Utilities and site-security firms want a Matrice 400 quadcopter to fly several times a day from places where nobody is on duty. They need an outdoor docking station that shelters the aircraft, launches it, takes it back and charges it, in rain as well as sun. Dealers bolt it to a concrete pad and repair it there with hand tools, so failed units must come out singly. If the mains fail during a flight, the aircraft must still be brought under cover.

The aircraft is given. It stands 520 mm high on skids 480 mm apart and 310 mm long. Its front rotor hubs are 978 mm apart and the rear ones 768 mm. Each rotor sweeps 636 mm and has freely folding blades. An adapter on its right leg carries four flat charging pads (54.6 V, 36 A).

We are a sheet-metal and welding shop with two fitters for this product, and have no budget for moulds or dies.

| Target | Value |
|---|---|
| Yearly volume | 100 |
| Works cost | €16,000 at most |
| Aircraft, fully loaded | 15.8 kg |
| Width | 1.4 m at most |
| Length, open for flight | 3.4 m at most |
| Mass without aircraft | 350 kg at most |
| Rotor discs to station at take-off, in plan | 350 mm at least |
| Landing error to accept | 200 mm each way |
| Landed to shut in | 45 s at most |
| Wind while opening | 12 m/s |
| Static force of moving edges on a person | 150 N at most |
| Supply | 230 V, 3,000 W |
| Protection | IP55 |
| Outside air | −10 to +40 °C, with 0 to 45 °C inside |
| Without mains | one full recovery |

# The design

**Rotors wider than the station**

The front hubs are 978 mm apart and each blade tip runs 318 mm from its hub, so the turning rotors span 1,614 mm. The station may be 1,400 mm wide. The aircraft therefore can't start inside it, and its blades must lie lengthwise when it is stored.

I compare two ways out. A lift through a parting roof keeps the plan short, but every flight in rain opens the roof over the charger and drives. A deck that slides out at the front leaves the roof shut, so I take the drawer. The lower front panel travels with the deck, and a hatch above it lets the aircraft through. The mouth is 1,194 mm wide. The motors reach 530 mm from the middle, which leaves 67 mm on each side.

The blades need help. On each side a small geared servo swings a 190 mm arm with a padded finger. The finger stands outside the mouth and turns each rotor as the deck comes in. With the deck home, the front hubs are 147 mm behind the cabinet's front, so a forward blade still sticks out by 318 − 147 = 171 mm. The finger then sweeps it in behind the hatch, while the other blade rests on a fixed padded rod. At 2.8 N m the finger pushes with 2.8 / 0.19 = 15 N.

**A deck that travels further than its rails are long**

To keep the rotor discs 350 mm clear, the deck must travel about 1,500 mm. A plain full-extension rail would be that long too. With the 400 mm that electrics and rear feet take behind it, the open station would be about 3.45 m long, over the limit. I use three-member over-extending rails with a fixed member of 989 mm and a stroke of 1,570 mm.

The price is short overlaps. Deck, clamps and front come to an estimated 48 kg, and with the aircraft to 64 kg, or 313 N on each rail. Measured against the rails' rating, the worst place is the 230 mm overlap at the deck, whose front end bears 313 × 586 / 230 ≈ 800 N. The rail's rated 1.5 kN, at the middle of its last member, puts about 1,565 N there. The cabinet's 329 mm overlap bears more, about 1,670 N with the middle stage, but the rated load would put some 5,200 N there. Each rail is bolted to a 100 × 50 × 3 steel beam. The overhang's moment about the front gusset is about 420 N m, so the beam sees at most 420,000 / 22,400 ≈ 19 MPa.

A screw for the whole stroke wouldn't fit in a cabinet 1,315 mm long, and a second motor on the moving stage costs a drive and more moving cable. So one 16 × 10 ball screw moves the middle stage by 785 mm, and a toothed belt round two idlers on that stage doubles the travel. The 1.27 N m servo gives 2π × 1.27 / 0.01 × 0.9 ≈ 718 N at the stage and 359 N at the deck. Squeezing the front seal takes 1.6 m × 60 N/m = 96 N and the charging pins 40 N. A safety coupling lets go at 2 N m, which is about 565 N at the deck; the belt is good for 1,260 N.

The nut drives through two trunnions in slotted cheeks, so errors between rails and screw don't bend the screw. In return the carrier rolls by about 3° under torque before it leans on a cheek.

**Catching and holding the aircraft**

A funnel would centre the skids but not hold them while the deck moves. I use two long bars and two side pushers, each with 250 mm of travel. One stepper turns a left-hand and a right-hand screw for each pair, which saves two motors and keeps the pair centred. Pushing 15.8 kg over paint at a friction of 0.4 takes 62 N. With 150 N for each mover, a hand that stops only one of a pair would get both shares, 300 N where 150 N are allowed. The controller therefore limits each stepper to 0.4 of its 4 A, and so to 0.19 of its 1.9 N m. The Tr16 × 4 thread has a lead angle of 5.2°, so it holds without power if friction stays above 0.09. Such a thread turns less than half of the motor's work into thrust, so a pair pushes with at most 0.5 × 2π × 0.19 / 0.004 ≈ 149 N in all. At a friction of 0.2 it still has 89 N. The pushers' flanges reach over the skid tubes and keep the aircraft down.

The closing drawer brings the adapter's pads straight onto four sprung pins, which give by 3 of their 6 mm. The pads leave at least 4 mm for misplacement.

**Hatch, rain and heat**

The hatch weighs about 7 kg, with its middle 274 mm from the hinge: 19 N m when level. Wind at 12 m/s, with a flat plate's force coefficient of about 1.2, adds 1.2 × 86 Pa × 0.71 m² × 0.28 m ≈ 21 N m. Two 500 N actuators on a least lever of 74 mm give 74 N m. The controller reads actuator current and servo torque, and backs off at 150 N on an edge. Only the last 4 mm onto the seals have full force.

Sponge seals close hatch, drawer front and doors. Roof, hatch and doors are lined with 15 mm foam. I estimate 4.5 m² of bare sheet at 5.4 W/m²K and 2.6 m² of lined sheet at 1.9, which lose 29 W/K together, so 10 K takes 290 W of the cooler's 500 W heater.

**What the shop makes**

At 100 a year without dies, nearly everything is laser-cut, folded or sawn, then welded. The frame is steel tube because it carries the rails. The skin is 2 mm 5052 aluminium: about 5 m² of it in steel would add 5 × 0.002 × 5,170 ≈ 52 kg to the pieces' 315 kg and break the mass limit. A moulded skin would need tooling that we can't pay for. Bearing blocks and carriages are milled from 6061, where bores must line up.

Welded frames aren't accurate enough for rails, so slotted shims stand at every rail screw. The shell has 3 mm of shims on each side too. Rails, screws, belt, motors, actuators, charger, cooler and switchgear are bought.

The deck's four cables run in a drag chain with a 48 mm radius, in a trough beside the right rail. Two 12 V, 26 Ah batteries back the 24 V supply, which feeds all the drives.

**Building and repairing it**

The frame gets its feet, then floor, screw drive, rails and belt. The deck is built on a bench and bolted to the rails. Batteries and the wired panel follow, then the shell is lowered over everything and screwed on from inside. Hatch and doors go on only then, so that hands can reach the nuts, and cooler and rear cover close the last openings. Dealers work through two side doors and a rear cover; the electrical units on the aircraft's side of the panel have plugs and come off from that side. That servo, ball screw and batteries also come out singly with the shell on isn't shown; their ways out are to be worked out before release.

**Check against the brief**

- Volume: suits the processes, with no moulds or dies. Whether two fitters manage 100 a year depends on the hours per station, which are still to be worked out.
- Cost: not costed; parts and shop hours must be summed against €16,000 before release. The belt doubling, paired screws and folded skin serve it.
- Aircraft, 15.8 kg: met at the rails' worst overlap by a factor of about two, and of 1.5 when it stands 200 mm off centre both ways. Landing shock and sag at full reach are to be tested.
- Width: met, 1,280 of 1,400 mm, over the lock heads.
- Length: met, 3,006 of 3,400 mm, from drawer front to rear feet.
- Mass: I budget 280 kg, but the pieces add up to about 315 kg. Both are under 350 kg; to be weighed.
- Rotor clearance: met, 420 mm against 350 mm, in plan to the hatch's low edge. The hatch must be shut for take-off.
- Landing error: met, about 230 mm across and 250 mm along, against 200 mm.
- Time: the moves add up to 30 of the 45 s at rated speeds, without ramps; to be timed.
- Wind: the hatch needs 40 of its 74 N m; drawer and blades in wind are to be tested.
- Edge force: not shown. A pair of bars or pushers has at most 149 N on paper, too near 150 N for a torque inferred from current. The drawer can push with about 565 N before its coupling lets go and relies on the controller, whose threshold is the limit itself. All edges are to be tested, and current limit and threshold set lower to suit.
- Supply: 2,000 / 0.92 + 500 + about 150 ≈ 2,820 W while charging, when the drawer stands still; to be measured. If the backup supply drew its full 480 W at the same time, the sum would pass 3,000 W, so the controller must then hold charging back, a rule that isn't in the model yet.
- IP55 and inside temperature: to be tested. For +40 °C, the heat of sun, charger and flight battery must first be set against the cooler's 600 W.
- Without mains: met. The batteries hold 624 Wh, and 90 s of opening and closing at the backup supply's full 480 W takes 12 Wh.

Two weak spots remain. Blade stowing relies on light friction in the blade pins and needs trials in wind. And a person on the deck's front edge would tip a loose station, so each foot has a hole for an M12 anchor, and the station must not run unbolted. Even then 75 kg on that edge would add 368 × 1,016 / 230 ≈ 1,630 N to the 800 N at a rail's front end, where the rated load puts only 1,565 N. At the deck's corner one rail would take 736 × 968 / 766 ≈ 930 N, which makes about 4,900 N at that end. Rails three times as strong would, at the present ones' strength for their 35 kg, add some 70 kg and break the mass limit. So people must be kept off the open deck, as from the rotors, by a fence round the station, which the dealer would have to put up before the first flight. The brief has no fence, so the buyer must be asked for one; until he agrees, this hazard stays open. Two yellow no-step marks lie along the deck's front edge, just ahead of where the skids stand after a landing 200 mm off.

design.py (build123d, millimetres) builds the pieces and their assembly, and ends with product, the parts list, where each made piece names the folder of its shop programs. Its other words: bodies: what moves as one, the first standing still; joins: how the copies of a body hold; joints: a tree, each at 0 in the pose drawn; stops: copies that meet at the end of a range; loops: pins that close a linkage; couples: gears, screws, belts and cables; cables: drawn only; order: each copy with the way it comes from, and how far; show: about six seconds of the product at work; carries: the load of its use; yearly: how many are made in a year; spec: the ratings, loads, sizes and flows of such a product; drives: what moves each axis; tools: tool points with their payload. Part 1 of 6:

FILE: design.py
"""Drawer dock for a Matrice 400 quadcopter, charging edition."""
import math
from functools import cache
from itertools import permutations

from build123d import *


# ---- Cabinet: x across, y from its front (0) to its rear, z above the ground
SKIN = 2  # outer sheet; inner bend radii equal the thickness
HALF, LENGTH = 635, 1315
BELLY_Z, BELLY_HALF, BELLY_END, CREASE_Z = 152, 581, 1275, 236
KNEE_Z, LEAN, JAMB_TOP = 410, 16.5, 578  # the front leans back above the knee; JAMB_TOP is measured up that slope
MOUTH_HALF, SILL_HALF, SILL_Z, HEADER_S = 597, 561, 174, 535
SILL_LIP, SILL_LIP_TOP, JAMB_PLAY = 12, 405, 3  # the jambs pass the lip with play, which is filled with sealant
BROW_OUT, BROW_EDGE, BROW_TOP = 26, (131, 1035), (152, 1065)
RIDGE, SHOULDER, TAIL_Z = (350, 1122), (1140, 908), 714
CORNER_X, CORNER_Y = 566, 262  # where the corner facet meets the brow's edge and the roof's side
BROW_SEAM_Y, WALL_SEAM_Z = 182, 684  # butt welds, ground flush
TRAY_HALF, TRAY_Z = 500, 1106
EAR = [(385, 0.8), (430, 28), (TRAY_HALF, 16)]  # x, height over the tray
STRIP_X, STRIP_UP, STRIP_W = (84, 576), 32, 13  # light strips, up the brow's face
CORNER_LIGHT = [(-24, -21), (-16, -39), (7, -29), (33, 18)]
BEZEL = [(22, -26), (32, -9), (71, -9), (56, 9), (34, 9), (24, 26)]
BEZEL_T, HOOD_DEEP, BEZEL_SCREW_X, CAMERA_D, LENS_T = 12, 3, 44, 20, 3
ROOF_MOUNTS = {"gnss": (-313,), "antenna": (313,), "air": (-184,), "wind": (0,), "rain": (172,)}
STUD_D = 16
BOSS_D, BOSS_THREAD = 20, 6
SHELL_SHIM, WIDE_WASHER = (25, 25, 7, 3), (6.4, 17, 3)  # shims: width, length, slot, thickness of the pack as drawn
LINER_T, LINER_GAP = 15, 2  # closed-cell foam inside roof, hatch and doors
ROOF_LINERS = {"front": (BROW_TOP, RIDGE, 560, (15, 145)), "long": (RIDGE, SHOULDER, 586, (195, 790)), "tail": (SHOULDER, (LENGTH, TAIL_Z), 586, (60, 240))}  # a facet's edges, half width, from and to along it

# ---- Hatch, doors and drawer front
PANEL_HALF, PANEL_DEEP, SEAL_GAP, ACCENT_T = 625, 20, 6, 8
HATCH_SEAL_T, FOOT_SEAL, FRONT_SEAL_T = 9, (14, 15), 18  # each is squeezed by a quarter to a third
CORNER_SEAL_W, CORNER_SEAL_T, CORNER_SEAL_Z = 20, 9, 392  # where those three meet
HATCH_S, HATCH_LOW_FLANGE, HINGE_IN = (4, 572), 14, 10
HATCH_HINGES_X, HATCH_OPEN = (-400, 0, 400), 90
RIB, RIB_WALL, RIB_X, RIB_S, STILE_LOW = 18, 1.5, 609, (40, 290, 537), 10
ACTUATOR_X, HORN_R, HORN_ANGLE = 490, 105, -40
ACTUATOR_SHUT, ACTUATOR_STROKE, ACTUATOR_SPARE = 270, 160, 5  # between the pins with the hatch shut; what is then left to pull onto the seal
EYE_W, ROD_EYE_W, LUG_T, FORK_PLAY, PIN_D, PIN_HOLE = 9, 18, 3, 0.4, 6, 6.1
CLEVIS_W, PIN_PLAY = ROD_EYE_W + FORK_PLAY + 2 * LUG_T, 0.3
PIN_HEAD, PIN_TIP, CENTRE_DEEP, CLIP_GROOVE = 10, 3.5, 1.5, (5, 0.8)  # DIN 6799 groove
FORK_W, FORK_R, FORK_HEEL, FORK_SLOT, FORK_CHAMFER, FORK_CORNER = 30, 6.5, 14, 9.5, 2.5, 3.5
DOOR = [(168, 280), (1074, 280), (1163, 362), (1163, 728), (1060, 846), (334, 1039), (214, 926), (64, 402)]
DOOR_GAPS, DOOR_DEEP, DOOR_OPEN = (5, 15, 5, 15, 5, 5, 5, 5), 15, 90  # the corners beside the hinges swing inward
LAND_X, LAND_W, LAND_T = 614, 40, 3
DOOR_SEAL = (25, 40, 20)  # from, to, height. It is 26 high when free and is squeezed to 19, and is drawn 20 high
DOOR_HINGE_IN, DOOR_HINGES_Z, DOOR_RIBS_Z, DOOR_RIB_Y = 9, (405, 685), (490, 740), (280, 1040)
DOOR_SWITCH, DOOR_EARTH, DOOR_STAY_Y = (230, 296), (1080, 560), 880
STAY_BIGHT_Z = 188  # with the door shut, its stay hangs slack down to here
LOCKS, LOCK_D, LOCK_FLAT, LOCK_L = [(258, 851), (145, 466)], 19, 16, 24
CAM_L, CAM_HALF, CAM_RAMP = 38, 10, (20, 16, 30)  # ramp: width, length, angle
FRONT_Z, FRONT_CLIP, FRONT_LIP, LIP_SHORT = (157, 408), (54, 79), 12, 8  # the lip ends between the hatch's side flanges
FRONT_RIBS_X, FRONT_RIB_Z = (-500, -170, 170, 500), (195, 390)

# ---- Feet: y of the front and rear wall at the top and at the sole, x of the inner wall at the top and at the sole
FOOT_T, FOOT_X, PAD_T, FOOT_PLATE_T = 4, 582, 6, 10
FRONT_FOOT = ((6, 264), (28, 262), (330, 401))
REAR_FOOT = ((965, 1255), (1180, 1410), (330, 410))
POCKET_RIM, POCKET_Z, POCKET_X, ANCHOR_X = 28, 48, 440, 511
FOOT_BOLTS_X, FRONT_BOLTS_Y, REAR_BOLTS_Y = (380, 556), (70, 190), (1030, 1190)

# ---- Welded steel frame
PAN_T, BASE_TUBE, WALL = 1.5, 20, 2
DRAIN_D, GUTTER_X, LIMBER = 12, 562, 16  # the knee plates are notched, so that the gutters outside the runners drain too
DRAINS = [(side * x, y) for side in (1, -1) for x, ys in ((250, (130, 430, 810, 1110)), (GUTTER_X, (430, 810))) for y in ys]
BASE_Z = BELLY_Z + PAN_T
FLOOR_Z = BASE_Z + BASE_TUBE
RUNNER_X, BASE_END = (460, 540), 1270
TIES_Y, KNEES_Y = (22, 230, 640, 980, 1250), (24, 640, 1240)
TUBE, SIDE_W, SIDE_X = 40, 15, 591
SILL_TUBE_Z = 210
SIDE_LINE = [(4, 250), (4, 409), (176, 990), (352, 1116), (1138, 904), (1311, 712), (1311, 250)]  # the side frame's outer edge
SIDE_SCREWS = {0: (50,), 3: (220, 620), 5: (80, 400)}  # member: places along it where the shell is screwed on
ACTUATOR_BEAM, SHOULDER_BEAM = (496, 1048), (1140, 858)
SLEEVE_WALL, WELD_CHAMFER = 1.5, 1.5  # where a screw passes through a tube, a sleeve is driven in, welded and dressed flush
# Rail beams and gussets
BEAM_X, BEAM_Z, BEAM_Y, BEAM_WALL, CAP_T = (410, 460), (212, 312), (21, 1160), 3, 3
CAP_SCREWS = (30, 80)
POST_PAD, POST_PADS_Z = (30, 16, 3), (325, 366)  # black, inside the front posts
GUSSETS_Y, GUSSET_W, GUSSET_PLINTH, GUSSET_TOP = (18, 1000), 92, 221, 14

# ---- Blade stowing
# On each side a sweeper holds a padded finger out of the mouth. It turns each rotor clear of the jamb as the aircraft comes in,
# and then sweeps the front blade, which trails out of the mouth, in behind the hatch, while the other blade rests on a fixed rod
SWEEP_AT, SWEEP_R, SWEEP_OUT, SWEEP_ANGLE = (572, 75), 190, 270, 95  # pivot, arm, its heading when out, swing
SHELF_X, SHELF_Y, SHELF_Z = (553, SIDE_X), (18, 126), 440
SWEEP_CASE, SWEEP_NOSE, SWEEP_FEET, SWEEP_HORN, SWEEP_T = (34, 62, 47), 14, (24, 50), (26, 4, 16), 5  # horn: diameter, height, screw circle
ROD_D, ROD_WALL, ROD_PAD, FINGER_TOP = 22, 2.5, (4, 120), 630  # pad: wall, length
GUIDE_ROD_Y, GUIDE_ROD_Z = 380, (560, 1100)
BLADE_ROOM, BLADE_FOLD = 45, 100  # from a blade's middle line to the axis of the rod that it lies on; how far a blade folds each way

# ---- Drawer
STAGE = 785  # the middle stage's travel; the belt doubles it
RAIL_X, RAIL_Z, RAIL_H, RAIL_W, RAIL_BACK = 383, 270, 80, 38, 25
RAIL_SHIM, RAIL_FLOAT = (35, 35, 9, 2), 2  # shims at each screw set the rails parallel; the crossbars are slotted at their left ends
MIDDLE_Y, FIXED_Y, CARRIER_Y = (-790, 350), (21, 1010), (-1040, -560)
RAIL_HOLES, RAIL_END = (25, 48, 23), (5, 3, 92)  # diameter, pitch, count; the end plate of the fixed member
MEMBER_W, MEMBER_H = 20, 60
FIXED_SCREWS_Y, CARRIER_SCREWS_Y = (135, 205, 450, 700, 950), (-1000, -860, -720, -610)
REAR_BAR_Y, FRONT_BAR_Y, CROSSBAR_T, CROSSBAR_HALF = (165, 225), (-735, -685), 8, 395
FRONT_BAR_T = 6  # the teeth of the belt's lower strand pass under the front crossbar
DRIVE_Z, SCREW_X, BELT_X = 240, 35, -45
BED_HALF, BED_T = 80, 6
TAIL_Y, THRUST_Y, SERVO_Y, NUT_Y = (140, 160), (1025, 1050), (1113, 1125), (185, 215)
PEDESTAL_W, PEDESTAL_TOP, PEDESTAL_SCREWS = 70, 265, 26
BUFFER_D, BUFFER_Z = 20, 207  # 1100 N squeeze it by 3.5 mm, and the nut has 7 to run
SWITCH_HOLE, SWITCH_NUT_T, SWITCH_GAP = 8.5, 4, 1.5  # M8 x 1 proximity switches, each between two nuts
SWITCH_AHEAD, SWITCH_SCREWS_Z, SWITCH_PLATE_T = 40, (205, 217), 3  # an end switch stands beside the right drive cheek's way, ahead of its plate's screws
SWITCH_PLATE_W, SWITCH_STEP = 26, (15, 20)  # the plate steps out round the cheek: ahead of its screws, by how much
BALL_SCREW_D, BALL_LEAD, NUT_D, NUT_PCD = 16, 10, 28, 38
THRUST_SEAT, BEARING_CAP, COUPLING_L = 16, (54, 38), 46
THRUST_SHIM = (20, 28, 0.5)  # DIN 988, packed until the outer rings stand 0.02 to 0.05 proud, so that the cap clamps them
SERVO_PILOT, SERVO_PCD = 50, 70  # 60 mm servo flange
# The nut pushes the stage by two trunnions in upright slots, so it floats up and across, and takes no moment
CARRIER_W, CARRIER_Z, CARRIER_FLOAT, TRUNNION, TRUNNION_PRESS, TRUNNION_PLAY = 56, (195, 262), 2, (10, 24), 0.02, 0.2  # trunnion: diameter, length
CHEEK_W, CHEEK_LOW = (40, 28), 226  # at the crossbar, at the low end
DRIVE_CHEEK_LOW = 202  # the drive cheeks reach down past the end switches
PULLEY_R, BELT_T, BELT_W, BELT_L, REAR_PULLEY_Y = 19.5, 2, 16, 2090, 215
PULLEY_TEETH, BELT_PITCH = 25, 5  # the teeth of belt, pulleys and clamps are left undrawn
IDLER_X, IDLER_Y, IDLER_SCREWS_Y, TAKE_UP = (-28, 2), (-782, -687), (-724, -700), 5  # the front idler slides so far each way
IDLER_ARM_Y, JACK_Z, JACK_LUG = (-735, -719), 238, (20, 15)  # a jack screw pushes it in line with the belt
CLAMP, CLAMP_SCREWS, FIXED_CLAMP_Y, DECK_CLAMP_Y = (35, 41.8, 8), (23, 25), 126, (-666, -624)  # AT5 clamp plates for a 16 mm belt, whose ends meet at the deck
BRACKET_W, BRACKET_T = 80, 5
IDLER_OUT, GUARD_HALF, GUARD_CORNER, GUARD_NIP, GUARD_DEEP = 12, 27, 7, 15, 29
TROUGH_X, TROUGH_POST_X, TROUGH_Z, TROUGH_Y, TROUGH_T = (272, 348), 337, (194, 210), (-742, 215), 1.5
BRIDGE_Y, BRIDGE_SCREWS_X, HANGER_D = (135, 165), (215, 235), 12
CHAIN_X, CHAIN_W, CHAIN_H, CHAIN_LINKS, LOOP_Y, LOOP_R = 303, 48, 23, 37, -742, 48  # the deck's cables run in a drag chain
CHAIN_BRACKET, CHAIN_SCREWS, CHAIN_PLAY, TAB_Y = (2, 40, 7), 24, 0.5, (-712, -688)  # end brackets: cheek, length, base

# ---- Deck, built about its own middle
DECK_Y, DECK_Z, DECK_HALF, DECK_HALF_Y, DECK_T = -1146, 372, 585, 430, 3
DECK_TUBE, DECK_CROSS_Y, DECK_SINK = 30, 105, (4.8, 9)
DECK_SCREWS_X, DECK_SIDE_SCREWS_Y = (-460, -200, 200, 460), (-260, 260)
BEARER_T, BEARER_LOW, BEARER_NOTCH_Z = 5, 250, 316
CLOSE = 250  # travel of each bar and pusher
PUSHER_AXIS_Z, BAR_AXIS_Z = 338, 304
PUSHER_SLIDE, BAR_SLIDE = 214, 88  # the inner block's face
BLOCK_T, BLOCK_L, BLOCK_LOW, BLOCK_SHIM = 14, 177, 18, (14, 24, 5.5, 1.5)  # the pushers' blocks are shimmed between the cross tubes
SHAFT_D, SHAFT_V, SHAFT_IN, BUSH_D, BUSH_L = 12, 48, 9, 21, 30  # two linear ball bushes on each shaft
POST_V, POST_W, POST_L, HOME_V, HOME_W, BLOCK_SCREW_V = 36, 16, 32, 68, 4, 68
CARRIAGE_T, CARRIAGE_H, PUSHER_CARRIAGE, BAR_CARRIAGE = 62, 36, 144, 174
STOP_D, COLLAR_T, STOP_RING_T = 24, 9, 5  # a collar stops the carriage short of its home switch, a rubber ring at the open end
CARRIAGE_AT, SLIDE_SPAN = COLLAR_T + CARRIAGE_T / 2, COLLAR_T + CARRIAGE_T + CLOSE + STOP_RING_T
PUSHER_LEG_AT, PUSHER_LEG_HOLES, BAR_LEG_HOLES = 16, [(8, -11), (24, -11)], [(along, up) for up in (-11, 11) for along in (2, 12)]  # from the carriage's middle
LEAD_D, LEAD, LEAD_NUT_L, JOURNAL_D, JOURNAL_L = 16, 4, 30, 8, 28
STEPPER, STEPPER_L, STEPPER_SHAFT, NEMA_HOLES, NEMA_PILOT, MOTOR_PLATE_T = 57, 76, 21, 47.14, 38.1, 4  # NEMA 23 flange
LEG_T, BAR_LEG_T, LEG_W, SLOT_W = 3, 4, 28, 7
BAR, BAR_L, BAR_Z, BAR_AHEAD, BAR_SLOTS, BAR_TAB = 16, 1130, 383, 35, (6, 176, 8, 10), 13  # slots: count, length, width, depth
BAR_LEG_Y, BAR_STEP_Z, NOTCH = (-5, 19), (357, 371), (10, 24, 14)  # the legs step out under the deck's surface, into notches of the end tubes: width, reach, depth
NOTCH_X = (BAR_CARRIAGE + BAR_LEG_T) / 2
WEEP_D, WEEPS_X = 8, (-540, -140, 140, 540)  # rain that runs in at the notches leaves the end tubes by their undersides
PUSHER_X, PUSHER_Z, PUSHER_HALF, PUSHER_T, PUSHER_NOTCH = (238, 296), (380, 422), (112, 72), 2.5, 19
STEP_MARK, STEP_MARK_AT = (400, 36, 0.5), (330, -380)  # between the open front bar and where the skids can land

# ---- Electrics
PANEL_Y, PANEL_X, PANEL_Z, WAY_D = 1160, 580, (312, 876), 50
PANEL_SCREWS_X = (-440, -180, 180, 440)
COOLER_AT, COOLER, COOLER_SCREWS = (-320, 490), (460, 320, 130), (490, 300)
GRILLE_X, GRILLE, COLLAR_WALL, AIR_COLLAR_T = 110, (184, 258), 13, 25  # a foam collar leads the cooler's outlet through the panel, apart from its intake
COVER_AT, COVER, COVER_SCREWS, COVER_ROWS, GASKET_T = (300, 490), (480, 320), (510, 300), (170, 336), 3  # the gasket is squeezed to 2
EARTH_BOSS_L, WALL_EARTH, COVER_EARTH, FRAME_EARTH = 18, (-20, 465), (110, 615), (-20, 1135)
GLANDS_X, GLAND_Z, STOP_HOLE, STOP_ROOM = (-40, 380), 280, 22.5, 60  # M20 glands; 22 mm stop button and main switch
MAIN_SWITCH_AT, MAIN_SWITCH = (-16, 590), (48, 48, 60)
BATTERY_AT, BATTERY, BATTERY_POLE, STRAP_W, FUSE = (230, 1172), (166, 175, 125), (60, 70, 130), 30, 20  # the fuse lies behind the service cover
BOARD_AT, BOARD, BOARD_HOLES, BOARD_T = (440, 600), (160, 100), (150, 90), 1.6
DIN_AT, DIN_L = (190, 410), 300
MODULES = {"breaker": (60, 36, 70), "surge": (97, 36, 70), "mains": (142, 52, 48), "drives": (192, 45, 80), "charge": (238, 45, 80), "safety": (273, 22.5, 100), "24 V": (312, 52, 48)}  # x, width, height
PLUGS = {name: (15 * k - 60, -40) for k, name in enumerate(("supply", "drive power", "stop", "charge", "tail switch", "thrust switch", "pusher home", "bar home", "drive bus"))}
PLUGS |= {name: (22 * k - 46, 40) for k, name in enumerate(("right actuator", "left actuator", "lights", "weather", "router", "sweepers"))}
# On the panel: middle, size, and the side that it stands on (1 toward the service cover, -1 toward the aircraft)
UNITS = {"servo supply": ((460, 400), (215, 115, 50), 1), "servo drive": ((240, 590), (150, 97, 36), 1), "pusher drive": ((40, 520), (118, 75, 34), 1), "bar drive": ((40, 610), (118, 75, 34), 1),
         "charger": ((-330, 740), (295, 127, 41), -1), "backup supply": ((200, 720), (215, 115, 50), -1), "router": ((450, 760), (130, 90, 35), -1), "rtk": ((450, 490), (120, 80, 35), -1),
         "extinguisher": ((-10, 760), (100, 40, 4), -1)}
# The units on the aircraft's side are sealed, have plugs in place of terminals, and are screwed on by their ears from that side
SOCKETS = {"charger": ("mains", "output", "pilot", "bus"), "backup supply": ("minus", "plus", "output", "mains"), "router": ("bus", "supply", "network", "rtk", "antenna", "camera"), "rtk": ("router", "gnss", "antenna")}
UNIT_EAR = (16, 30, 2)

# The charging contact stands on a boom in the dry bay. The closing drawer brings the adapter's pads onto its pins, along their axes
CONTACT, CONTACT_SCREWS, CONTACT_PINS = (70, 44, 26), 56, (30, 20)  # two poles, a pilot and a data line
CONTACT_PIN, PIN_OUT, PIN_STROKE, PIN_PRESS, CONTACT_PAD = (8, 24), 8, 6, 3, (24, 16, 1.5)  # the pads leave 4 mm each way
BOOM_TUBE, BOOM_END = 30, 1155

# ---- Aircraft, about the middle of its skids, nose to -y
SKID_X, SKID_Z, SKID_D, SKID_HALF = 240, 37, 18, 155
LEG_TOP, ADAPTER, PADS_AT = (88, 0, 272), (62, 44, 150), 165  # the charging adapter on the right leg
FRONT_HUB, REAR_HUB, FRONT_CANT = (489, -277, 210), (384, 384, 245), 5
FRONT_ROOT, REAR_ROOT = (58, -118, 326), (62, 166, 346)
HINGE_R, BLADE_L = 28, 290
ROTORS = {"front left": (1, FRONT_HUB, FRONT_CANT, (76, 203)), "front right": (-1, FRONT_HUB, FRONT_CANT, (-30, 100)),
          "rear left": (1, REAR_HUB, 0, (170, 305)), "rear right": (-1, REAR_HUB, 0, (16, 196))}  # side, hub, cant, blade headings

PITCH = {3: 0.5, 4: 0.7, 5: 0.8, 6: 1, 8: 1.25, 10: 1.5, 12: 1.75, 16: 2}
CLEAR = {3: 3.4, 4: 4.5, 5: 5.5, 6: 6.6, 8: 9, 10: 11, 12: 14}
SLEEVE_D, SLEEVE_HOLE = {6: 14, 8: 12}, {6: 14, 8: 12.1}  # the shell's M6 screws float by 2.5 each way
RIVET_NUT = {4: (6, 4.7, 5.5, 10), 5: (7, 5.6, 6.4, 11.9), 6: (9, 7.2, 7.4, 13.9)}  # hole, neck's bore, where the thread begins and ends
LEAD_IN, CORNER_GAP, RELIEF = 0.5, 0.15, 0.8
X, Y, Z = Vector(1, 0, 0), Vector(0, 1, 0), Vector(0, 0, 1)
BOTH = (1, -1)
ON_TOP, BELOW = (Align.CENTER, Align.CENTER, Align.MIN), (Align.CENTER, Align.CENTER, Align.MAX)


# ================================================================ Features that many pieces share
def sin(angle):
    return math.sin(math.radians(angle))


def cos(angle):
    return math.cos(math.radians(angle))


def middle(pair):
    return (pair[0] + pair[1]) / 2


def span(pair):
    return pair[1] - pair[0]


def at(point, out=Z, along=None):
    """A place at point whose z axis points out, and whose x axis points along."""
    out = Vector(out)
    return Plane(origin=Vector(point), z_dir=out, x_dir=along or (Y if abs(out.X) > 0.9 else X - out * (out.X / out.length ** 2))).location


def whole(half):
    """An outline that is symmetric about x = 0, from its right half."""
    return [*half, *((-x, y) for x, y in reversed(half))]


def left_of(points, gap, closed=True):
    """The line that runs gap to the left of the given one; inside, if that is closed and anticlockwise. Each edge may have a gap of its own."""
    points, moved = [Vector(p) for p in points], []
    gaps = gap if isinstance(gap, tuple) else [gap] * len(points)
    for k, p in enumerate(points):
        before, after = p - points[k - 1], points[(k + 1) % len(points)] - p
        if not closed and k in (0, len(points) - 1):
            before = after = before if k else after
        a, b = Z.cross(before.normalized()), Z.cross(after.normalized())
        step = (b - a) * ((gaps[k] - gaps[k - 1]) / 2 / (1 - a.dot(b))) if gaps[k] != gaps[k - 1] else Vector()
        moved.append(tuple(p + step + (a + b) * ((gaps[k] + gaps[k - 1]) / 2 / (1 + a.dot(b))))[:2])
    return moved


def outline(points, radius=0):
    """A sketch of a polygon, with its corners rounded."""
    turn = sum(a[0] * b[1] - a[1] * b[0] for a, b in zip(points, [*points[1:], points[0]]))
    with BuildSketch() as sketch:
        Polygon(*(points if turn > 0 else points[::-1]), align=None)
        if radius:
            fillet(sketch.vertices(), radius)
    return sketch.sketch


def block(x, y, z, mode=Mode.ADD):
    """A box between two values of each coordinate."""
    with Locations((middle(x), middle(y), middle(z))):
        Box(abs(span(x)), abs(span(y)), abs(span(z)), mode=mode)


def rod(a, b, d, mode=Mode.ADD, tip=None):
    """A cylinder from a to b; a cone, if the diameter at its tip is given."""
    way = Vector(b) - Vector(a)
    with Locations(at(a, way.normalized(), way.cross(Z if abs(way.Z) < 0.9 * way.length else Y).normalized())):
        if tip:
            Cone(d / 2, tip / 2, way.length, align=ON_TOP, mode=mode)
        else:
            Cylinder(d / 2, way.length, align=ON_TOP, mode=mode)


def bore(d, depth, places):
    """Flat-bottomed or through holes, into the faces at places."""
    with Locations(*places):
        Cylinder(d / 2, depth, align=BELOW, mode=Mode.SUBTRACT)


def seat(d, depth, places, lead=LEAD_IN):
    """Bores that something is fitted into, with a lead-in."""
    bore(d, depth, places)
    with Locations(*places):
        Cone(d / 2, d / 2 + lead, lead, align=BELOW, mode=Mode.SUBTRACT)


def nut_holes(d, places):
    """Holes in a tube's wall for rivet nuts, whose small heads are sunk flush."""
    seat(RIVET_NUT[d][0], WALL, places)


def tapped(d, depth, places):
    """Blind threads, drilled three pitches deeper."""
    core, deep = d - PITCH[d], depth + 3 * PITCH[d]
    bore(d, depth, places)
    bore(core, deep, places)
    with Locations(*(place * Pos(0, 0, -deep) for place in places)):
        Cone(0, core / 2, 0.3 * core, align=BELOW, mode=Mode.SUBTRACT)


def pierce(d, points, top):
    """Holes through a flat plate that lies between z = 0 and top."""
    bore(d, top, [Pos(x, y, top) for x, y in points])


def turned(profile):
    """A body of revolution about z, from its (radius, z) corners."""
    revolve(Plane.XZ * outline(profile), Axis.Z)


def tube(w, h, wall, length, start=0, end=0):
    """Box section along z from 0, w along x. Mitres move its ends along z by tan(angle) times x."""
    with BuildSketch() as section:
        RectangleRounded(w, h, wall)
        Rectangle(w - 2 * wall, h - 2 * wall, mode=Mode.SUBTRACT)
    extrude(Pos(0, 0, -w) * section.sketch, length + 2 * w)
    split(bisect_by=Plane((0, 0, 0), z_dir=(-sin(start), 0, cos(start))), keep=Keep.TOP)
    split(bisect_by=Plane((0, 0, length), z_dir=(-sin(end), 0, cos(end))), keep=Keep.BOTTOM)


def normal_of(facet):
    return sum((a.cross(b) for a, b in zip(facet, facet[1:] + facet[:1])), Vector()).normalized()


def clipped(facet, point, inward):
    """What lies of a facet on the inward side of a line through point."""
    kept = []
    for a, b in zip(facet, facet[1:] + facet[:1]):
        p, q = (a - point).dot(inward), (b - point).dot(inward)
        kept += [a] * (p >= 0) + ([a + (b - a) * (p / (p - q))] if p * q < 0 else [])
    return kept


def folded(facets, t, outward):
    """Sheet metal behind flat facets, given by the corners of their outer faces. The first looks outward; each other one hangs by a bend on the first edge that it shares with an earlier one."""
    sharp = [[Vector(p) for p in facet] for facet in facets]
    if normal_of(sharp[0]).dot(Vector(outward)) < 0:
        sharp[0].reverse()
    flats, bends = [sharp[0]], []
    for k, facet in enumerate(sharp[1:], 1):
        j, a, b = next((j, a, b) for j in range(k) for a, b in zip(sharp[j], sharp[j][1:] + sharp[j][:1]) if a in facet and b in facet)
        if facet[facet.index(a) - 1] != b:
            facet.reverse()
        way, first, second = (b - a).normalized(), normal_of(sharp[j]), normal_of(facet)
        angle = math.degrees(math.atan2(first.cross(second).dot(way), first.dot(second)))
        radius = 2 * t if angle > 0 else -t
        setback = radius * math.tan(math.radians(angle / 2))
        starts = a + first.cross(way) * setback, a - second.cross(way) * setback
        flats[j] = clipped(flats[j], starts[0], first.cross(way))
        flats.append(clipped(facet, starts[1], way.cross(second)))
        bends.append((j, k, starts, way, first, angle, radius))
    relieved = {k: [0, 0] for _, k, *_ in bends}
    for (j, k, starts, way, *_), (i, m, *_) in permutations(bends, 2):
        for corner in (p for p in sharp[k] if i == j and p in sharp[m]):  # two flanges meet with their inner edges, and the weld fills the corner
            mine, other = normal_of(sharp[k]), normal_of(sharp[m])
            flats[k] = clipped(flats[k], corner - other * (t * (1 - mine.dot(other)) + CORNER_GAP * mine.cross(other).length), -other)
            relieved[k][way.dot(other) > 0] = RELIEF
    solids = [Solid.extrude(Face(Wire.make_polygon(flat)), normal_of(flat) * -t) for flat in flats]
    for j, k, starts, way, first, angle, radius in bends:
        ends = [[(p - start).dot(way) for p in flats[i] if (p - start).cross(way).length < 1e-4] for i, start in zip((j, k), starts)]
        a, b = starts[0] + way * (max(map(min, ends)) + relieved[k][0]), starts[0] + way * (min(map(max, ends)) - relieved[k][1])
        solids.append(Solid.revolve(Face(Wire.make_polygon([a, b, b - first * t, a - first * t])), abs(angle), Axis(a - first * radius, way * math.copysign(1, angle))))
    add(solids[0].fuse(*solids[1:], tol=1e-5).clean() if bends else solids[0])


def flange(a, b, way, length):
    """The facet that stands on the edge from a to b."""
    a, b = Vector(a), Vector(b)
    return [a, b, b + way * length, a + way * length]


def strip(line, t, width, outward):
    """A strip that is bent along a line in the xy plane and reaches from z = 0 to width."""
    folded([flange(a, b, Z, width) for a, b in zip(line, line[1:])], t, outward)


# ================================================================ Places that follow from the sizes
SLOPE = Plane((0, 0, KNEE_Z), x_dir=X, z_dir=(0, -cos(LEAN), sin(LEAN))).location  # x, up the slope, out of it


def slope(s, out=0):
    """y and z of a point s up the sloping front and out of it."""
    return s * sin(LEAN) - out * cos(LEAN), KNEE_Z + s * cos(LEAN) + out * sin(LEAN)


def roof_at(y):
    return y, BROW_TOP[1] + (y - BROW_TOP[0]) * (RIDGE[1] - BROW_TOP[1]) / (RIDGE[0] - BROW_TOP[0])


def side_plane(x, t=0):
    """Where a plate of thickness t lies that was drawn in y and z; x is its face toward the middle."""
    return Plane.YZ.offset(x if x > 0 else x - t).location


INSIDE, BOSS_X = HALF - SKIN, SIDE_X + SIDE_W + SHELL_SHIM[3]
BROW_LOW = slope(JAMB_TOP, BROW_OUT)
BROW_UP = (Vector(0, *BROW_EDGE) - Vector(0, *BROW_LOW)).normalized()
BROW = Plane(Vector(0, *BROW_LOW) + BROW_UP * STRIP_UP, x_dir=X, z_dir=X.cross(BROW_UP)).location
CORNER_POINTS = [Vector(HALF, *BROW_LOW), Vector(HALF, *roof_at(CORNER_Y)), Vector(CORNER_X, *BROW_EDGE)]
CORNER_OUT = normal_of(CORNER_POINTS)
TRAY_Y = (RIDGE[0] - (RIDGE[1] - TRAY_Z) * (RIDGE[0] - BROW_TOP[0]) / (RIDGE[1] - BROW_TOP[1]), RIDGE[0] + (RIDGE[1] - TRAY_Z) * (SHOULDER[0] - RIDGE[0]) / (RIDGE[1] - SHOULDER[1]))
STOP_AT = at((0, middle((SHOULDER[0], LENGTH)), middle((SHOULDER[1], TAIL_Z))), Vector(0, SHOULDER[1] - TAIL_Z, LENGTH - SHOULDER[0]).normalized())
HATCH_OUT = PANEL_DEEP + SEAL_GAP
HINGE = (HATCH_S[1] - HINGE_IN, HATCH_OUT - HINGE_IN)  # up the slope, out of it
HINGE_YZ = slope(*HINGE)
HORN_PIN = (HINGE_YZ[0] + HORN_R * cos(HORN_ANGLE), HINGE_YZ[1] + HORN_R * sin(HORN_ANGLE))
ACTUATOR_ANGLE = HORN_ANGLE + 90 - HATCH_OPEN / 2  # along the chord of the horn's swing
BASE_PIN = (HORN_PIN[0] + ACTUATOR_SHUT * cos(ACTUATOR_ANGLE), HORN_PIN[1] + ACTUATOR_SHUT * sin(ACTUATOR_ANGLE))
DOOR_EDGE = left_of(DOOR, DOOR_GAPS)
DOOR_PIVOT = (HALF - HINGE_IN, DOOR_EDGE[2][0] - DOOR_HINGE_IN)
FRONT_Y = DECK_Y - DECK_HALF_Y - PANEL_DEEP
TUBE_Z = (DECK_Z - DECK_T - DECK_TUBE, DECK_Z - DECK_T)
BED_Z = FLOOR_Z + BED_T
PITCH_R = PULLEY_TEETH * BELT_PITCH / math.tau
FRONT_PULLEY_Y = REAR_PULLEY_Y - (BELT_L - PULLEY_TEETH * BELT_PITCH) / 2
LOWER_RUN = TROUGH_Z[0] + TROUGH_T + CHAIN_H / 2
UPPER_RUN = LOWER_RUN + 2 * LOOP_R
CHAIN_SEAT = CHAIN_H / 2 + CHAIN_PLAY + CHAIN_BRACKET[2]  # from the chain's middle to where an end bracket is screwed on
SILL_LINE = whole([(SILL_HALF, SILL_Z), (MOUTH_HALF, CREASE_Z), (MOUTH_HALF, SILL_LIP_TOP)])
SILL_LINE = SILL_LINE[3:] + SILL_LINE[:3]


def on_corner(y, z):
    """The point of the corner facet's plane at y and z."""
    return Vector(HALF - (CORNER_OUT.Y * (y - BROW_LOW[0]) + CORNER_OUT.Z * (z - BROW_LOW[1])) / CORNER_OUT.X, y, z)


def flipped(p):
    return Vector(-p.X, p.Y, p.Z)


def across(*right):
    """A facet across the cabinet, from the corners at its right end."""
    return [*map(Vector, right), *(flipped(Vector(p)) for p in reversed(right))]


def corner_place(side):
    """The corner facet's outer face; on the left the plates are turned over."""
    centre = sum(CORNER_POINTS + [on_corner(*BROW_TOP)], Vector()) / 4
    level = Z.cross(CORNER_OUT).normalized()
    return at(centre, CORNER_OUT, level) if side > 0 else at(flipped(centre), -flipped(CORNER_OUT), flipped(level))


# ================================================================ Shell: 5052 sheet, welded and ground flush
def side_skin():
    lip = slope(JAMB_TOP - SKIN)
    face = [(HALF, y, z) for y, z in [(0, CREASE_Z), (LENGTH, CREASE_Z), (LENGTH, TAIL_Z), SHOULDER, RIDGE, roof_at(CORNER_Y), slope(JAMB_TOP, 0), lip, (0, KNEE_Z)]]
    with BuildPart() as part:
        folded([face, flange(face[8], face[0], -X, HALF - MOUTH_HALF - JAMB_PLAY), flange(face[7], face[8], -X, HALF - MOUTH_HALF)], SKIN, X)
        # the cheek beside the brow
        extrude(Plane.YZ.offset(INSIDE) * outline([BROW_LOW, slope(JAMB_TOP, -40), roof_at(CORNER_Y + 20), roof_at(CORNER_Y)]), SKIN)
        extrude(Plane.YZ.offset(INSIDE) * outline(DOOR, SKIN), SKIN, mode=Mode.SUBTRACT)
    return part.part


def make_right_side():
    return side_skin()


def make_left_side():
    return mirror(side_skin(), Plane.YZ)


def make_brow():
    end = HALF - SKIN - 0.5
    low, inner, seam = Vector(end, *BROW_LOW), Vector(end, *slope(JAMB_TOP, -SKIN)), roof_at(BROW_SEAM_Y)
    with BuildPart() as part:
        folded([across(low, on_corner(*BROW_EDGE)), across(inner, low), across(on_corner(*BROW_EDGE), on_corner(*BROW_TOP)), across(on_corner(*BROW_TOP), on_corner(*seam))], SKIN, -Y)
        near, far, w = *STRIP_X, STRIP_W / 2
        for side in BOTH:
            window = [(side * x, y) for x, y in [(near, w), (near + 9, -w), (far, -w), (far, -1), (far - 8, w)]]
            extrude(BROW * outline(window, 1), -SKIN, mode=Mode.SUBTRACT)
        bore(CAMERA_D + 4, SKIN, [BROW])
        bore(CLEAR[4], SKIN, [BROW * Pos(side * BEZEL_SCREW_X, 0) for side in BOTH])
    return part.part


def make_roof():
    start, ridge, shoulder, tail = on_corner(*roof_at(BROW_SEAM_Y)), (INSIDE, *RIDGE), (INSIDE, *SHOULDER), (INSIDE, LENGTH, TAIL_Z)
    side = Vector(INSIDE, *roof_at(CORNER_Y - SKIN * (CORNER_Y - BROW_TOP[0]) / (HALF - on_corner(*BROW_TOP).X)))
    with BuildPart() as part:
        folded([across(ridge, shoulder), across(start, side, ridge), across(shoulder, tail), across(tail, (INSIDE, LENGTH, WALL_SEAM_Z))], SKIN, Z)
        # the ridge is cut away over the instrument tray, square to each slope
        notch = left_of([(TRAY_Y[1], TRAY_Z), RIDGE, (TRAY_Y[0], TRAY_Z)], 2 * SKIN, closed=False)
        extrude(Plane.YZ * outline([(TRAY_Y[1], TRAY_Z), (RIDGE[0], RIDGE[1] + 5), (TRAY_Y[0], TRAY_Z), *notch[::-1]]), TRAY_HALF, both=True, mode=Mode.SUBTRACT)
        bore(STOP_HOLE, SKIN, [STOP_AT])
    return part.part


def make_corner_facet():
    """Its edges stand back by what an open corner weld fills."""
    corners = [CORNER_POINTS[0], CORNER_POINTS[1], on_corner(*BROW_TOP), CORNER_POINTS[2]]
    flat = [tuple((corner_place(1).inverse() * Pos(p)).position)[:2] for p in corners]
    with BuildPart() as part:
        extrude(outline(left_of(flat, 1.7)), SKIN)
        extrude(outline(CORNER_LIGHT, 1.5), SKIN, mode=Mode.SUBTRACT)
    return part.part


def make_instrument_tray():
    with BuildPart() as part:
        block((-TRAY_HALF, TRAY_HALF), (TRAY_Y[0] + 0.6, TRAY_Y[1] - 0.55), (0, SKIN))
        pierce(STUD_D + 0.5, [(x, RIDGE[0]) for row in ROOF_MOUNTS.values() for x in row], SKIN)
    return part.part


def make_tray_end():
    """Welded in under the ridge, it shuts the roof at each end of the tray."""
    front, ridge, rear = left_of([(TRAY_Y[0], TRAY_Z), RIDGE, (TRAY_Y[1], TRAY_Z)], -SKIN - CORNER_GAP, closed=False)
    with BuildPart() as part:
        extrude(outline([front, (front[0], front[1] - 2 * SKIN), (rear[0], rear[1] - 2 * SKIN), rear, ridge], 1), SKIN)
    return part.part


def roof_liner(name):
    """y runs along its facet of the roof."""
    start, end, half, along = ROOF_LINERS[name]
    with BuildPart() as part:
        block((-half, half), along, (0, LINER_T))
        if name == "tail":
            pierce(STOP_ROOM, [(0, math.dist(start, end) / 2)], LINER_T)
    return part.part


def make_front_liner():
    return roof_liner("front")


def make_roof_liner():
    return roof_liner("long")


def make_tail_liner():
    return roof_liner("tail")


def roof_ear(side):
    front, rear = TRAY_Y[0] + 1 - RIDGE[0], TRAY_Y[1] - 1 - RIDGE[0]
    with BuildPart() as part:
        loft([Plane.YZ.offset(side * (x - EAR[1][0])) * outline([(front, 0), (rear, 0), (rear, 0.6), (0, high), (front, 0.6)]) for x, high in EAR], ruled=True)
    return part.part


def make_right_ear():
    return roof_ear(1)


def make_left_ear():
    return roof_ear(-1)


def make_header_strip():
    with BuildPart() as part:
        block((-MOUTH_HALF, MOUTH_HALF), (HEADER_S, JAMB_TOP), (0, SKIN))
        pierce(CLEAR[6], [(x, HINGE[0]) for x in HATCH_HINGES_X], SKIN)
    return part.part


def round_about(centre, size):
    """Six screw places round an opening."""
    return [(centre[0] + side * size[0] / 2, centre[1] + k * size[1] / 2) for side in BOTH for k in (-1, 0, 1)]


def cover_screws(centre):
    """Ten: the long sides have two more each."""
    return round_about(centre, COVER_SCREWS) + [(centre[0] + a * COVER_ROWS[0] / 2, centre[1] + b * COVER_ROWS[1] / 2) for a in BOTH for b in BOTH]


def make_rear_wall():
    with BuildPart() as part:
        block((-INSIDE, INSIDE), (CREASE_Z, WALL_SEAM_Z), (0, SKIN))
        with BuildSketch():
            with Locations(COOLER_AT):
                RectangleRounded(COOLER[0] + 4, COOLER[1] + 4, 3)
            with Locations(COVER_AT):
                RectangleRounded(*COVER, 10)
        extrude(amount=SKIN, mode=Mode.SUBTRACT)
        pierce(6.4, round_about(COOLER_AT, COOLER_SCREWS) + cover_screws(COVER_AT), SKIN)  # M5 clinch nuts
        pierce(20.5, [(x, GLAND_Z) for x in GLANDS_X], SKIN)
        pierce(STOP_HOLE, [MAIN_SWITCH_AT], SKIN)
    return part.part


def reveal(first, last):
    """Half of the strip that lines a door opening, from the middle of one edge to the middle of another."""
    half = lambda k, t: tuple(Vector(DOOR[k % 8]) * (1 - t) + Vector(DOOR[(k + 1) % 8]) * t)[:2]
    line = [half(first, 0.5), *(DOOR[k % 8] for k in range(first + 1, last + 1)), half(last, 0.5)]
    with BuildPart() as part:
        strip(line, SKIN, INSIDE - LAND_X, Z.cross(Vector(line[1]) - Vector(line[0])))
    return part.part


def make_rear_reveal():
    return reveal(0, 4)


def make_front_reveal():
    return reveal(4, 8)


def make_door_land():
    with BuildPart() as part:
        extrude(outline(left_of(DOOR, -6), 5), LAND_T)
        extrude(outline(left_of(DOOR, LAND_W), 10), LAND_T, mode=Mode.SUBTRACT)
        pierce(CLEAR[6], [(DOOR_PIVOT[1], z) for z in DOOR_HINGES_Z], LAND_T)
        pierce(SWITCH_HOLE, [DOOR_SWITCH], LAND_T)
    return part.part


def boss(length):
    with BuildPart() as part:
        Cylinder(BOSS_D / 2, length, align=ON_TOP)
        chamfer(part.edges().filter_by(GeomType.CIRCLE), 0.5)
        bore(BOSS_THREAD, length, [Pos(0, 0, length)])
    return part.part


def make_shell_boss():
    return boss(INSIDE - BOSS_X)


def make_earth_boss():
    return boss(EARTH_BOSS_L)


def make_strip_lens():
    with BuildPart() as part:
        extrude(outline(whole([(span(STRIP_X) / 2 + 5, -13), (span(STRIP_X) / 2 + 5, 13)]), 3), LENS_T)
    return part.part


def make_corner_lens():
    with BuildPart() as part:
        extrude(outline(left_of(CORNER_LIGHT, -5), 4), LENS_T)
    return part.part


def make_camera_bezel():
    with BuildPart() as part:
        extrude(outline(whole(BEZEL), 3.5), BEZEL_T)
        with BuildSketch(Plane.XY.offset(BEZEL_T)) as hood:
            RegularPolygon(21, 6)
            fillet(hood.vertices(), 4)
        extrude(amount=-HOOD_DEEP, mode=Mode.SUBTRACT)
        seat(CAMERA_D, BEZEL_T, [at((0, 0, 0), -Z)])
        tapped(4, 6.5, [at((side * BEZEL_SCREW_X, 0, 0), -Z) for side in BOTH])
    return part.part


# ================================================================ Hatch, doors and drawer front
def hinge_notches(a, b, way, deep, places):
    """A flange from a to b with a notch for the eye bolt at each place along it."""
    a, b = Vector(a), Vector(b)
    along, edge = (b - a).normalized(), []
    for place in sorted(places, reverse=True):
        edge += [a + along * (place + s) + way * d for s, d in [(7, deep), (7, 4.6), (-7, 4.6), (-7, deep)]]
    return [a, b, b + way * deep, *edge, a + way * deep]


def make_hatch():
    face = [(x, s, HATCH_OUT) for x, s in whole([(PANEL_HALF, HATCH_S[0]), (PANEL_HALF, HATCH_S[1])])]
    with BuildPart() as part:
        folded([face, flange(face[0], face[1], -Z, PANEL_DEEP), flange(face[2], face[3], -Z, PANEL_DEEP), flange(face[3], face[0], -Z, HATCH_LOW_FLANGE),
                hinge_notches(face[2], face[1], -Z, PANEL_DEEP, [x + PANEL_HALF for x in HATCH_HINGES_X])], SKIN, Z)
    return part.part


def rib(length):
    with BuildPart() as part:
        tube(RIB, RIB, RIB_WALL, length)
    return part.part


def make_hatch_rib():
    return rib(2 * RIB_X - RIB)


def make_hatch_stile():
    return rib(RIB_S[2] + RIB / 2 - STILE_LOW)


def make_door_rib():
    with BuildPart() as part:
        add(rib(span(DOOR_RIB_Y)))
        nut_holes(5, [at((RIB / 2, 0, DOOR_STAY_Y - DOOR_RIB_Y[0]), X)])
    return part.part


def make_front_rib():
    with BuildPart() as part:
        add(rib(span(FRONT_RIB_Z)))
        nut_holes(6, [at((0, RIB / 2, middle(TUBE_Z) - FRONT_RIB_Z[0]), Y)])
    return part.part


def make_hinge_fork():
    """The pin is its z axis; its foot stands on a panel's inner face, toward +y."""
    foot = HINGE_IN - SKIN
    with BuildPart() as part:
        block((-FORK_HEEL, FORK_R), (-FORK_R, foot), (-FORK_W / 2, FORK_W / 2))
        chamfer(part.edges().filter_by(Axis.Z), FORK_CHAMFER)
        with BuildSketch(Plane.XZ):
            with Locations((FORK_SLOT, 0)):
                RectangleRounded(4 * FORK_SLOT, EYE_W + FORK_PLAY, FORK_CORNER)
        extrude(amount=foot, both=True, mode=Mode.SUBTRACT)
        bore(PIN_HOLE, FORK_W, [Pos(0, 0, FORK_W / 2)])
    return part.part


def make_hatch_horn():
    """Drawn up the slope (x) and out of it (y), about the hinge line. Its foot reaches from rib to rib."""
    s, out = HORN_R * sin(HORN_ANGLE + LEAN), -HORN_R * cos(HORN_ANGLE + LEAN)
    foot, top, low = HINGE_IN - SKIN, RIB_S[2] - RIB / 2 - HINGE[0], RIB_S[1] + RIB / 2 - HINGE[0]
    with BuildPart() as part:
        with BuildSketch() as horn:
            Polygon((top, foot), (low, foot), (low, foot - RIB), ((top + low) / 2, foot - 30), (s - 12, out - 12), (s + 11, out - 12), (s + 11, out + 14),
                    (top - 4, out + 36), (top - 4, foot - RIB - 4), (top, foot - RIB), align=None)
            fillet(horn.vertices().sort_by(Axis.Y)[:4], 9)
        extrude(amount=LUG_T)
        pierce(PIN_HOLE, [(s, out)], LUG_T)
    return part.part


def make_hatch_seal():
    with BuildPart() as part:
        inner, outer, low = RIB_X - 7, RIB_X + 7, STILE_LOW
        extrude(outline([(outer, low), (outer, RIB_S[2] + 10), (-outer, RIB_S[2] + 10), (-outer, low), (-inner, low), (-inner, HEADER_S), (inner, HEADER_S), (inner, low)], 2), HATCH_SEAL_T)
    return part.part


def make_foot_seal():
    """Under the hatch's low flange; it closes on the drawer front's top."""
    with BuildPart() as part:
        block((-MOUTH_HALF - CORNER_SEAL_W, MOUTH_HALF + CORNER_SEAL_W), (HATCH_S[0] - FOOT_SEAL[1], HATCH_S[0]), (-FOOT_SEAL[0], 0))
        fillet(part.edges().filter_by(Axis.X).group_by(Axis.Y)[0], 3)
    return part.part


def make_corner_seal():
    """On the jamb's knee: it carries the hatch's seal on down behind the drawer front's lip, to the front seal."""
    top = slope(STILE_LOW, HATCH_SEAL_T)
    with BuildPart() as part:
        extrude(outline([(0, CORNER_SEAL_Z), (0, KNEE_Z), slope(STILE_LOW), top, (-CORNER_SEAL_T, top[1]), (-CORNER_SEAL_T, CORNER_SEAL_Z)]), CORNER_SEAL_W)
    return part.part


def make_stile_plug():
    """Shuts the slit between a stile's foot and the hatch's low flange."""
    with BuildPart() as part:
        Box(RIB, HATCH_LOW_FLANGE - 2 * SKIN, STILE_LOW - HATCH_S[0] - SKIN, align=ON_TOP)
    return part.part


def hatch_liner(half, k):
    """Between a rib and the next."""
    with BuildPart() as part:
        block((-half, half), (RIB_S[k] + RIB / 2 + LINER_GAP, RIB_S[k + 1] - RIB / 2 - LINER_GAP), (0, LINER_T))
    return part.part


def make_lower_hatch_liner():
    return hatch_liner(RIB_X - RIB / 2 - LINER_GAP, 0)


def make_upper_hatch_liner():
    return hatch_liner(ACTUATOR_X - RIB, 1)


def side_door():
    face = [(HALF, y, z) for y, z in DOOR_EDGE]
    rims = [flange(face[k], face[(k + 1) % 8], -X, DOOR_DEEP) for k in range(8)]
    rims[2] = hinge_notches(face[2], face[3], -X, DOOR_DEEP, [z - face[2][2] for z in DOOR_HINGES_Z])
    with BuildPart() as part:
        folded([face, *rims], SKIN, X)
        with BuildSketch(Plane.YZ.offset(HALF)):
            with Locations(*LOCKS):
                Circle((LOCK_D + 0.5) / 2)
            with Locations(*((y + side * (LOCK_FLAT / 2 + 2.2), z) for y, z in LOCKS for side in BOTH)):
                Rectangle(4, LOCK_D, mode=Mode.SUBTRACT)
        extrude(amount=-SKIN, mode=Mode.SUBTRACT)
    return part.part


def make_right_door():
    return side_door()

def make_left_door():
    return mirror(side_door(), Plane.YZ)


def make_door_seal():
    with BuildPart() as part:
        extrude(outline(left_of(DOOR, DOOR_SEAL[0]), 24), DOOR_SEAL[2])
        extrude(outline(left_of(DOOR, DOOR_SEAL[1]), 10), DOOR_SEAL[2], mode=Mode.SUBTRACT)
    return part.part


def make_door_liner():
    with BuildPart() as part:
        with BuildSketch():
            add(outline(left_of(DOOR, LAND_W + 3 * LINER_GAP), 10))
            with Locations(*((middle(DOOR_RIB_Y), z) for z in DOOR_RIBS_Z)):
                Rectangle(span(DOOR_RIB_Y) + 2 * LINER_GAP, RIB + 2 * LINER_GAP, mode=Mode.SUBTRACT)
            with Locations(*LOCKS):
                Circle(CAM_L, mode=Mode.SUBTRACT)
            with Locations(DOOR_EARTH):
                Circle(BOSS_D / 2 + 2 * LINER_GAP, mode=Mode.SUBTRACT)
        extrude(amount=LINER_T)
    return part.part


def make_door_accent():
    """The red strip in the gap under a door."""
    with BuildPart() as part:
        extrude(outline(DOOR, SKIN), ACCENT_T)
        extrude(outline(left_of(DOOR, 4)), ACCENT_T, mode=Mode.SUBTRACT)
        block((0, DOOR[1][0] - 8), (0, DOOR[7][1] - 8), (0, ACCENT_T), Mode.INTERSECT)
    return part.part


def make_lock_cam():
    """Its wings are the ramps that draw the door onto its seal; one serves the right door and one the left."""
    width, length, angle = CAM_RAMP
    face = [Vector(x, y) for y, x in whole([(CAM_HALF - 4, -9), (CAM_HALF, -5), (CAM_HALF, CAM_L - width), (CAM_HALF, CAM_L)])]
    with BuildPart() as part:
        folded([face, *(flange(face[k], face[k + 1], Y * side * cos(angle) - Z * sin(angle), length) for k, side in zip((2, 4), BOTH))], SKIN, Z)
        Box(8.2, 8.2, SKIN, align=BELOW, mode=Mode.SUBTRACT)
    return part.part


def make_drawer_front():
    low, top = FRONT_Z
    face = [Vector(x, 0, z) for x, z in whole([(PANEL_HALF - FRONT_CLIP[0], low), (PANEL_HALF, low + FRONT_CLIP[1]), (PANEL_HALF, top)])]
    rims = [flange(face[k], face[(k + 1) % 6], Y, PANEL_DEEP) for k in range(6)]
    rims[2] = flange(face[2], face[3], Y, PANEL_DEEP - SKIN)
    lip = [rims[2][2] + X * LIP_SHORT, rims[2][3] - X * LIP_SHORT]
    rims[2][3:3] = lip
    with BuildPart() as part:
        folded([face, *rims, flange(*lip, Z, FRONT_LIP)], SKIN, -Y)
    return part.part


def make_front_seal():
    """Its ends press on the drawer front's top flange."""
    line = [(x, FRONT_Z[1] - 1 if z == SILL_LIP_TOP else z) for x, z in SILL_LINE]
    with BuildPart() as part:
        extrude(outline(left_of(line, -7, closed=False) + left_of(line, 9, closed=False)[::-1], 3), FRONT_SEAL_T)
    return part.part


# ================================================================ Base pan and feet: steel
def make_base_pan():
    floor = across((BELLY_HALF, SKIN, BELLY_Z), (BELLY_HALF, BELLY_END, BELLY_Z))
    rim = CREASE_Z - 1.2
    side = [floor[0], floor[1], Vector(HALF - 0.8, LENGTH - 3.5, rim), Vector(HALF - 0.8, SKIN, rim)]
    with BuildPart() as part:
        folded([floor, side, [*map(flipped, side)], across(floor[1], (HALF - 4, LENGTH - 0.6, rim))], PAN_T, -Z)
        bore(CLEAR[10], PAN_T, [Pos(side * x, y, BASE_Z) for side in BOTH for x in FOOT_BOLTS_X for y in FRONT_BOLTS_Y + REAR_BOLTS_Y])
        bore(DRAIN_D, PAN_T, [Pos(x, y, BASE_Z) for x, y in DRAINS])
    return part.part


def make_seam_sealant():
    """The bead between the pan's rim and the shell."""
    with BuildPart() as part:
        block((-HALF, HALF), (SKIN, LENGTH), (CREASE_Z - 2.5, CREASE_Z))
        block((4 - HALF, HALF - 4), (0, LENGTH - 4), (BELLY_Z, CREASE_Z), Mode.SUBTRACT)
        add(make_base_pan(), mode=Mode.SUBTRACT)
    return part.part


def make_jamb_sealant():
    """The bead between the sill's lip and a jamb."""
    with BuildPart() as part:
        block((MOUTH_HALF, MOUTH_HALF + JAMB_PLAY), (CREASE_Z, SILL_LIP_TOP), (0, SKIN))
    return part.part


def make_sill():
    with BuildPart() as part:
        extrude(outline([(-MOUTH_HALF, CREASE_Z), (-HALF, CREASE_Z), (-BELLY_HALF, BELLY_Z), (BELLY_HALF, BELLY_Z), (HALF, CREASE_Z), *SILL_LINE[4:1:-1]]), SKIN)
    return part.part


def make_sill_lip():
    with BuildPart() as part:
        strip(SILL_LINE, SKIN, SILL_LIP + SIDE_LINE[0][0], -X)
    return part.part


FOOT_TOP = BELLY_Z - FOOT_PLATE_T


def foot_line(foot, top=FOOT_TOP):
    """A foot's front wall, sole and rear wall, in y and z."""
    return [(foot[0][0], top), (foot[1][0], PAD_T), (foot[1][1], PAD_T), (foot[0][1], top)]


def below_plate(line, t):
    """Shortens the ends of a U so that neither face of the sheet rises above the foot's plate."""
    inner, line = left_of(line, t, closed=False), [Vector(p) for p in line]
    for end, next_ in ((0, 1), (3, 2)):
        way = line[end] - line[next_]
        line[end] -= way * ((max(line[end].Y, inner[end][1]) - FOOT_TOP) / way.Y)
    return [tuple(p)[:2] for p in line]


def pocket_line(foot):
    line = left_of(foot_line(foot), POCKET_RIM, closed=False)
    on = lambda a, b, z: (a[0] + (b[0] - a[0]) * (z - a[1]) / (b[1] - a[1]), z)
    return [on(*line[:2], FOOT_TOP), on(*line[:2], POCKET_Z), on(*line[2:], POCKET_Z), on(*line[2:], FOOT_TOP)]
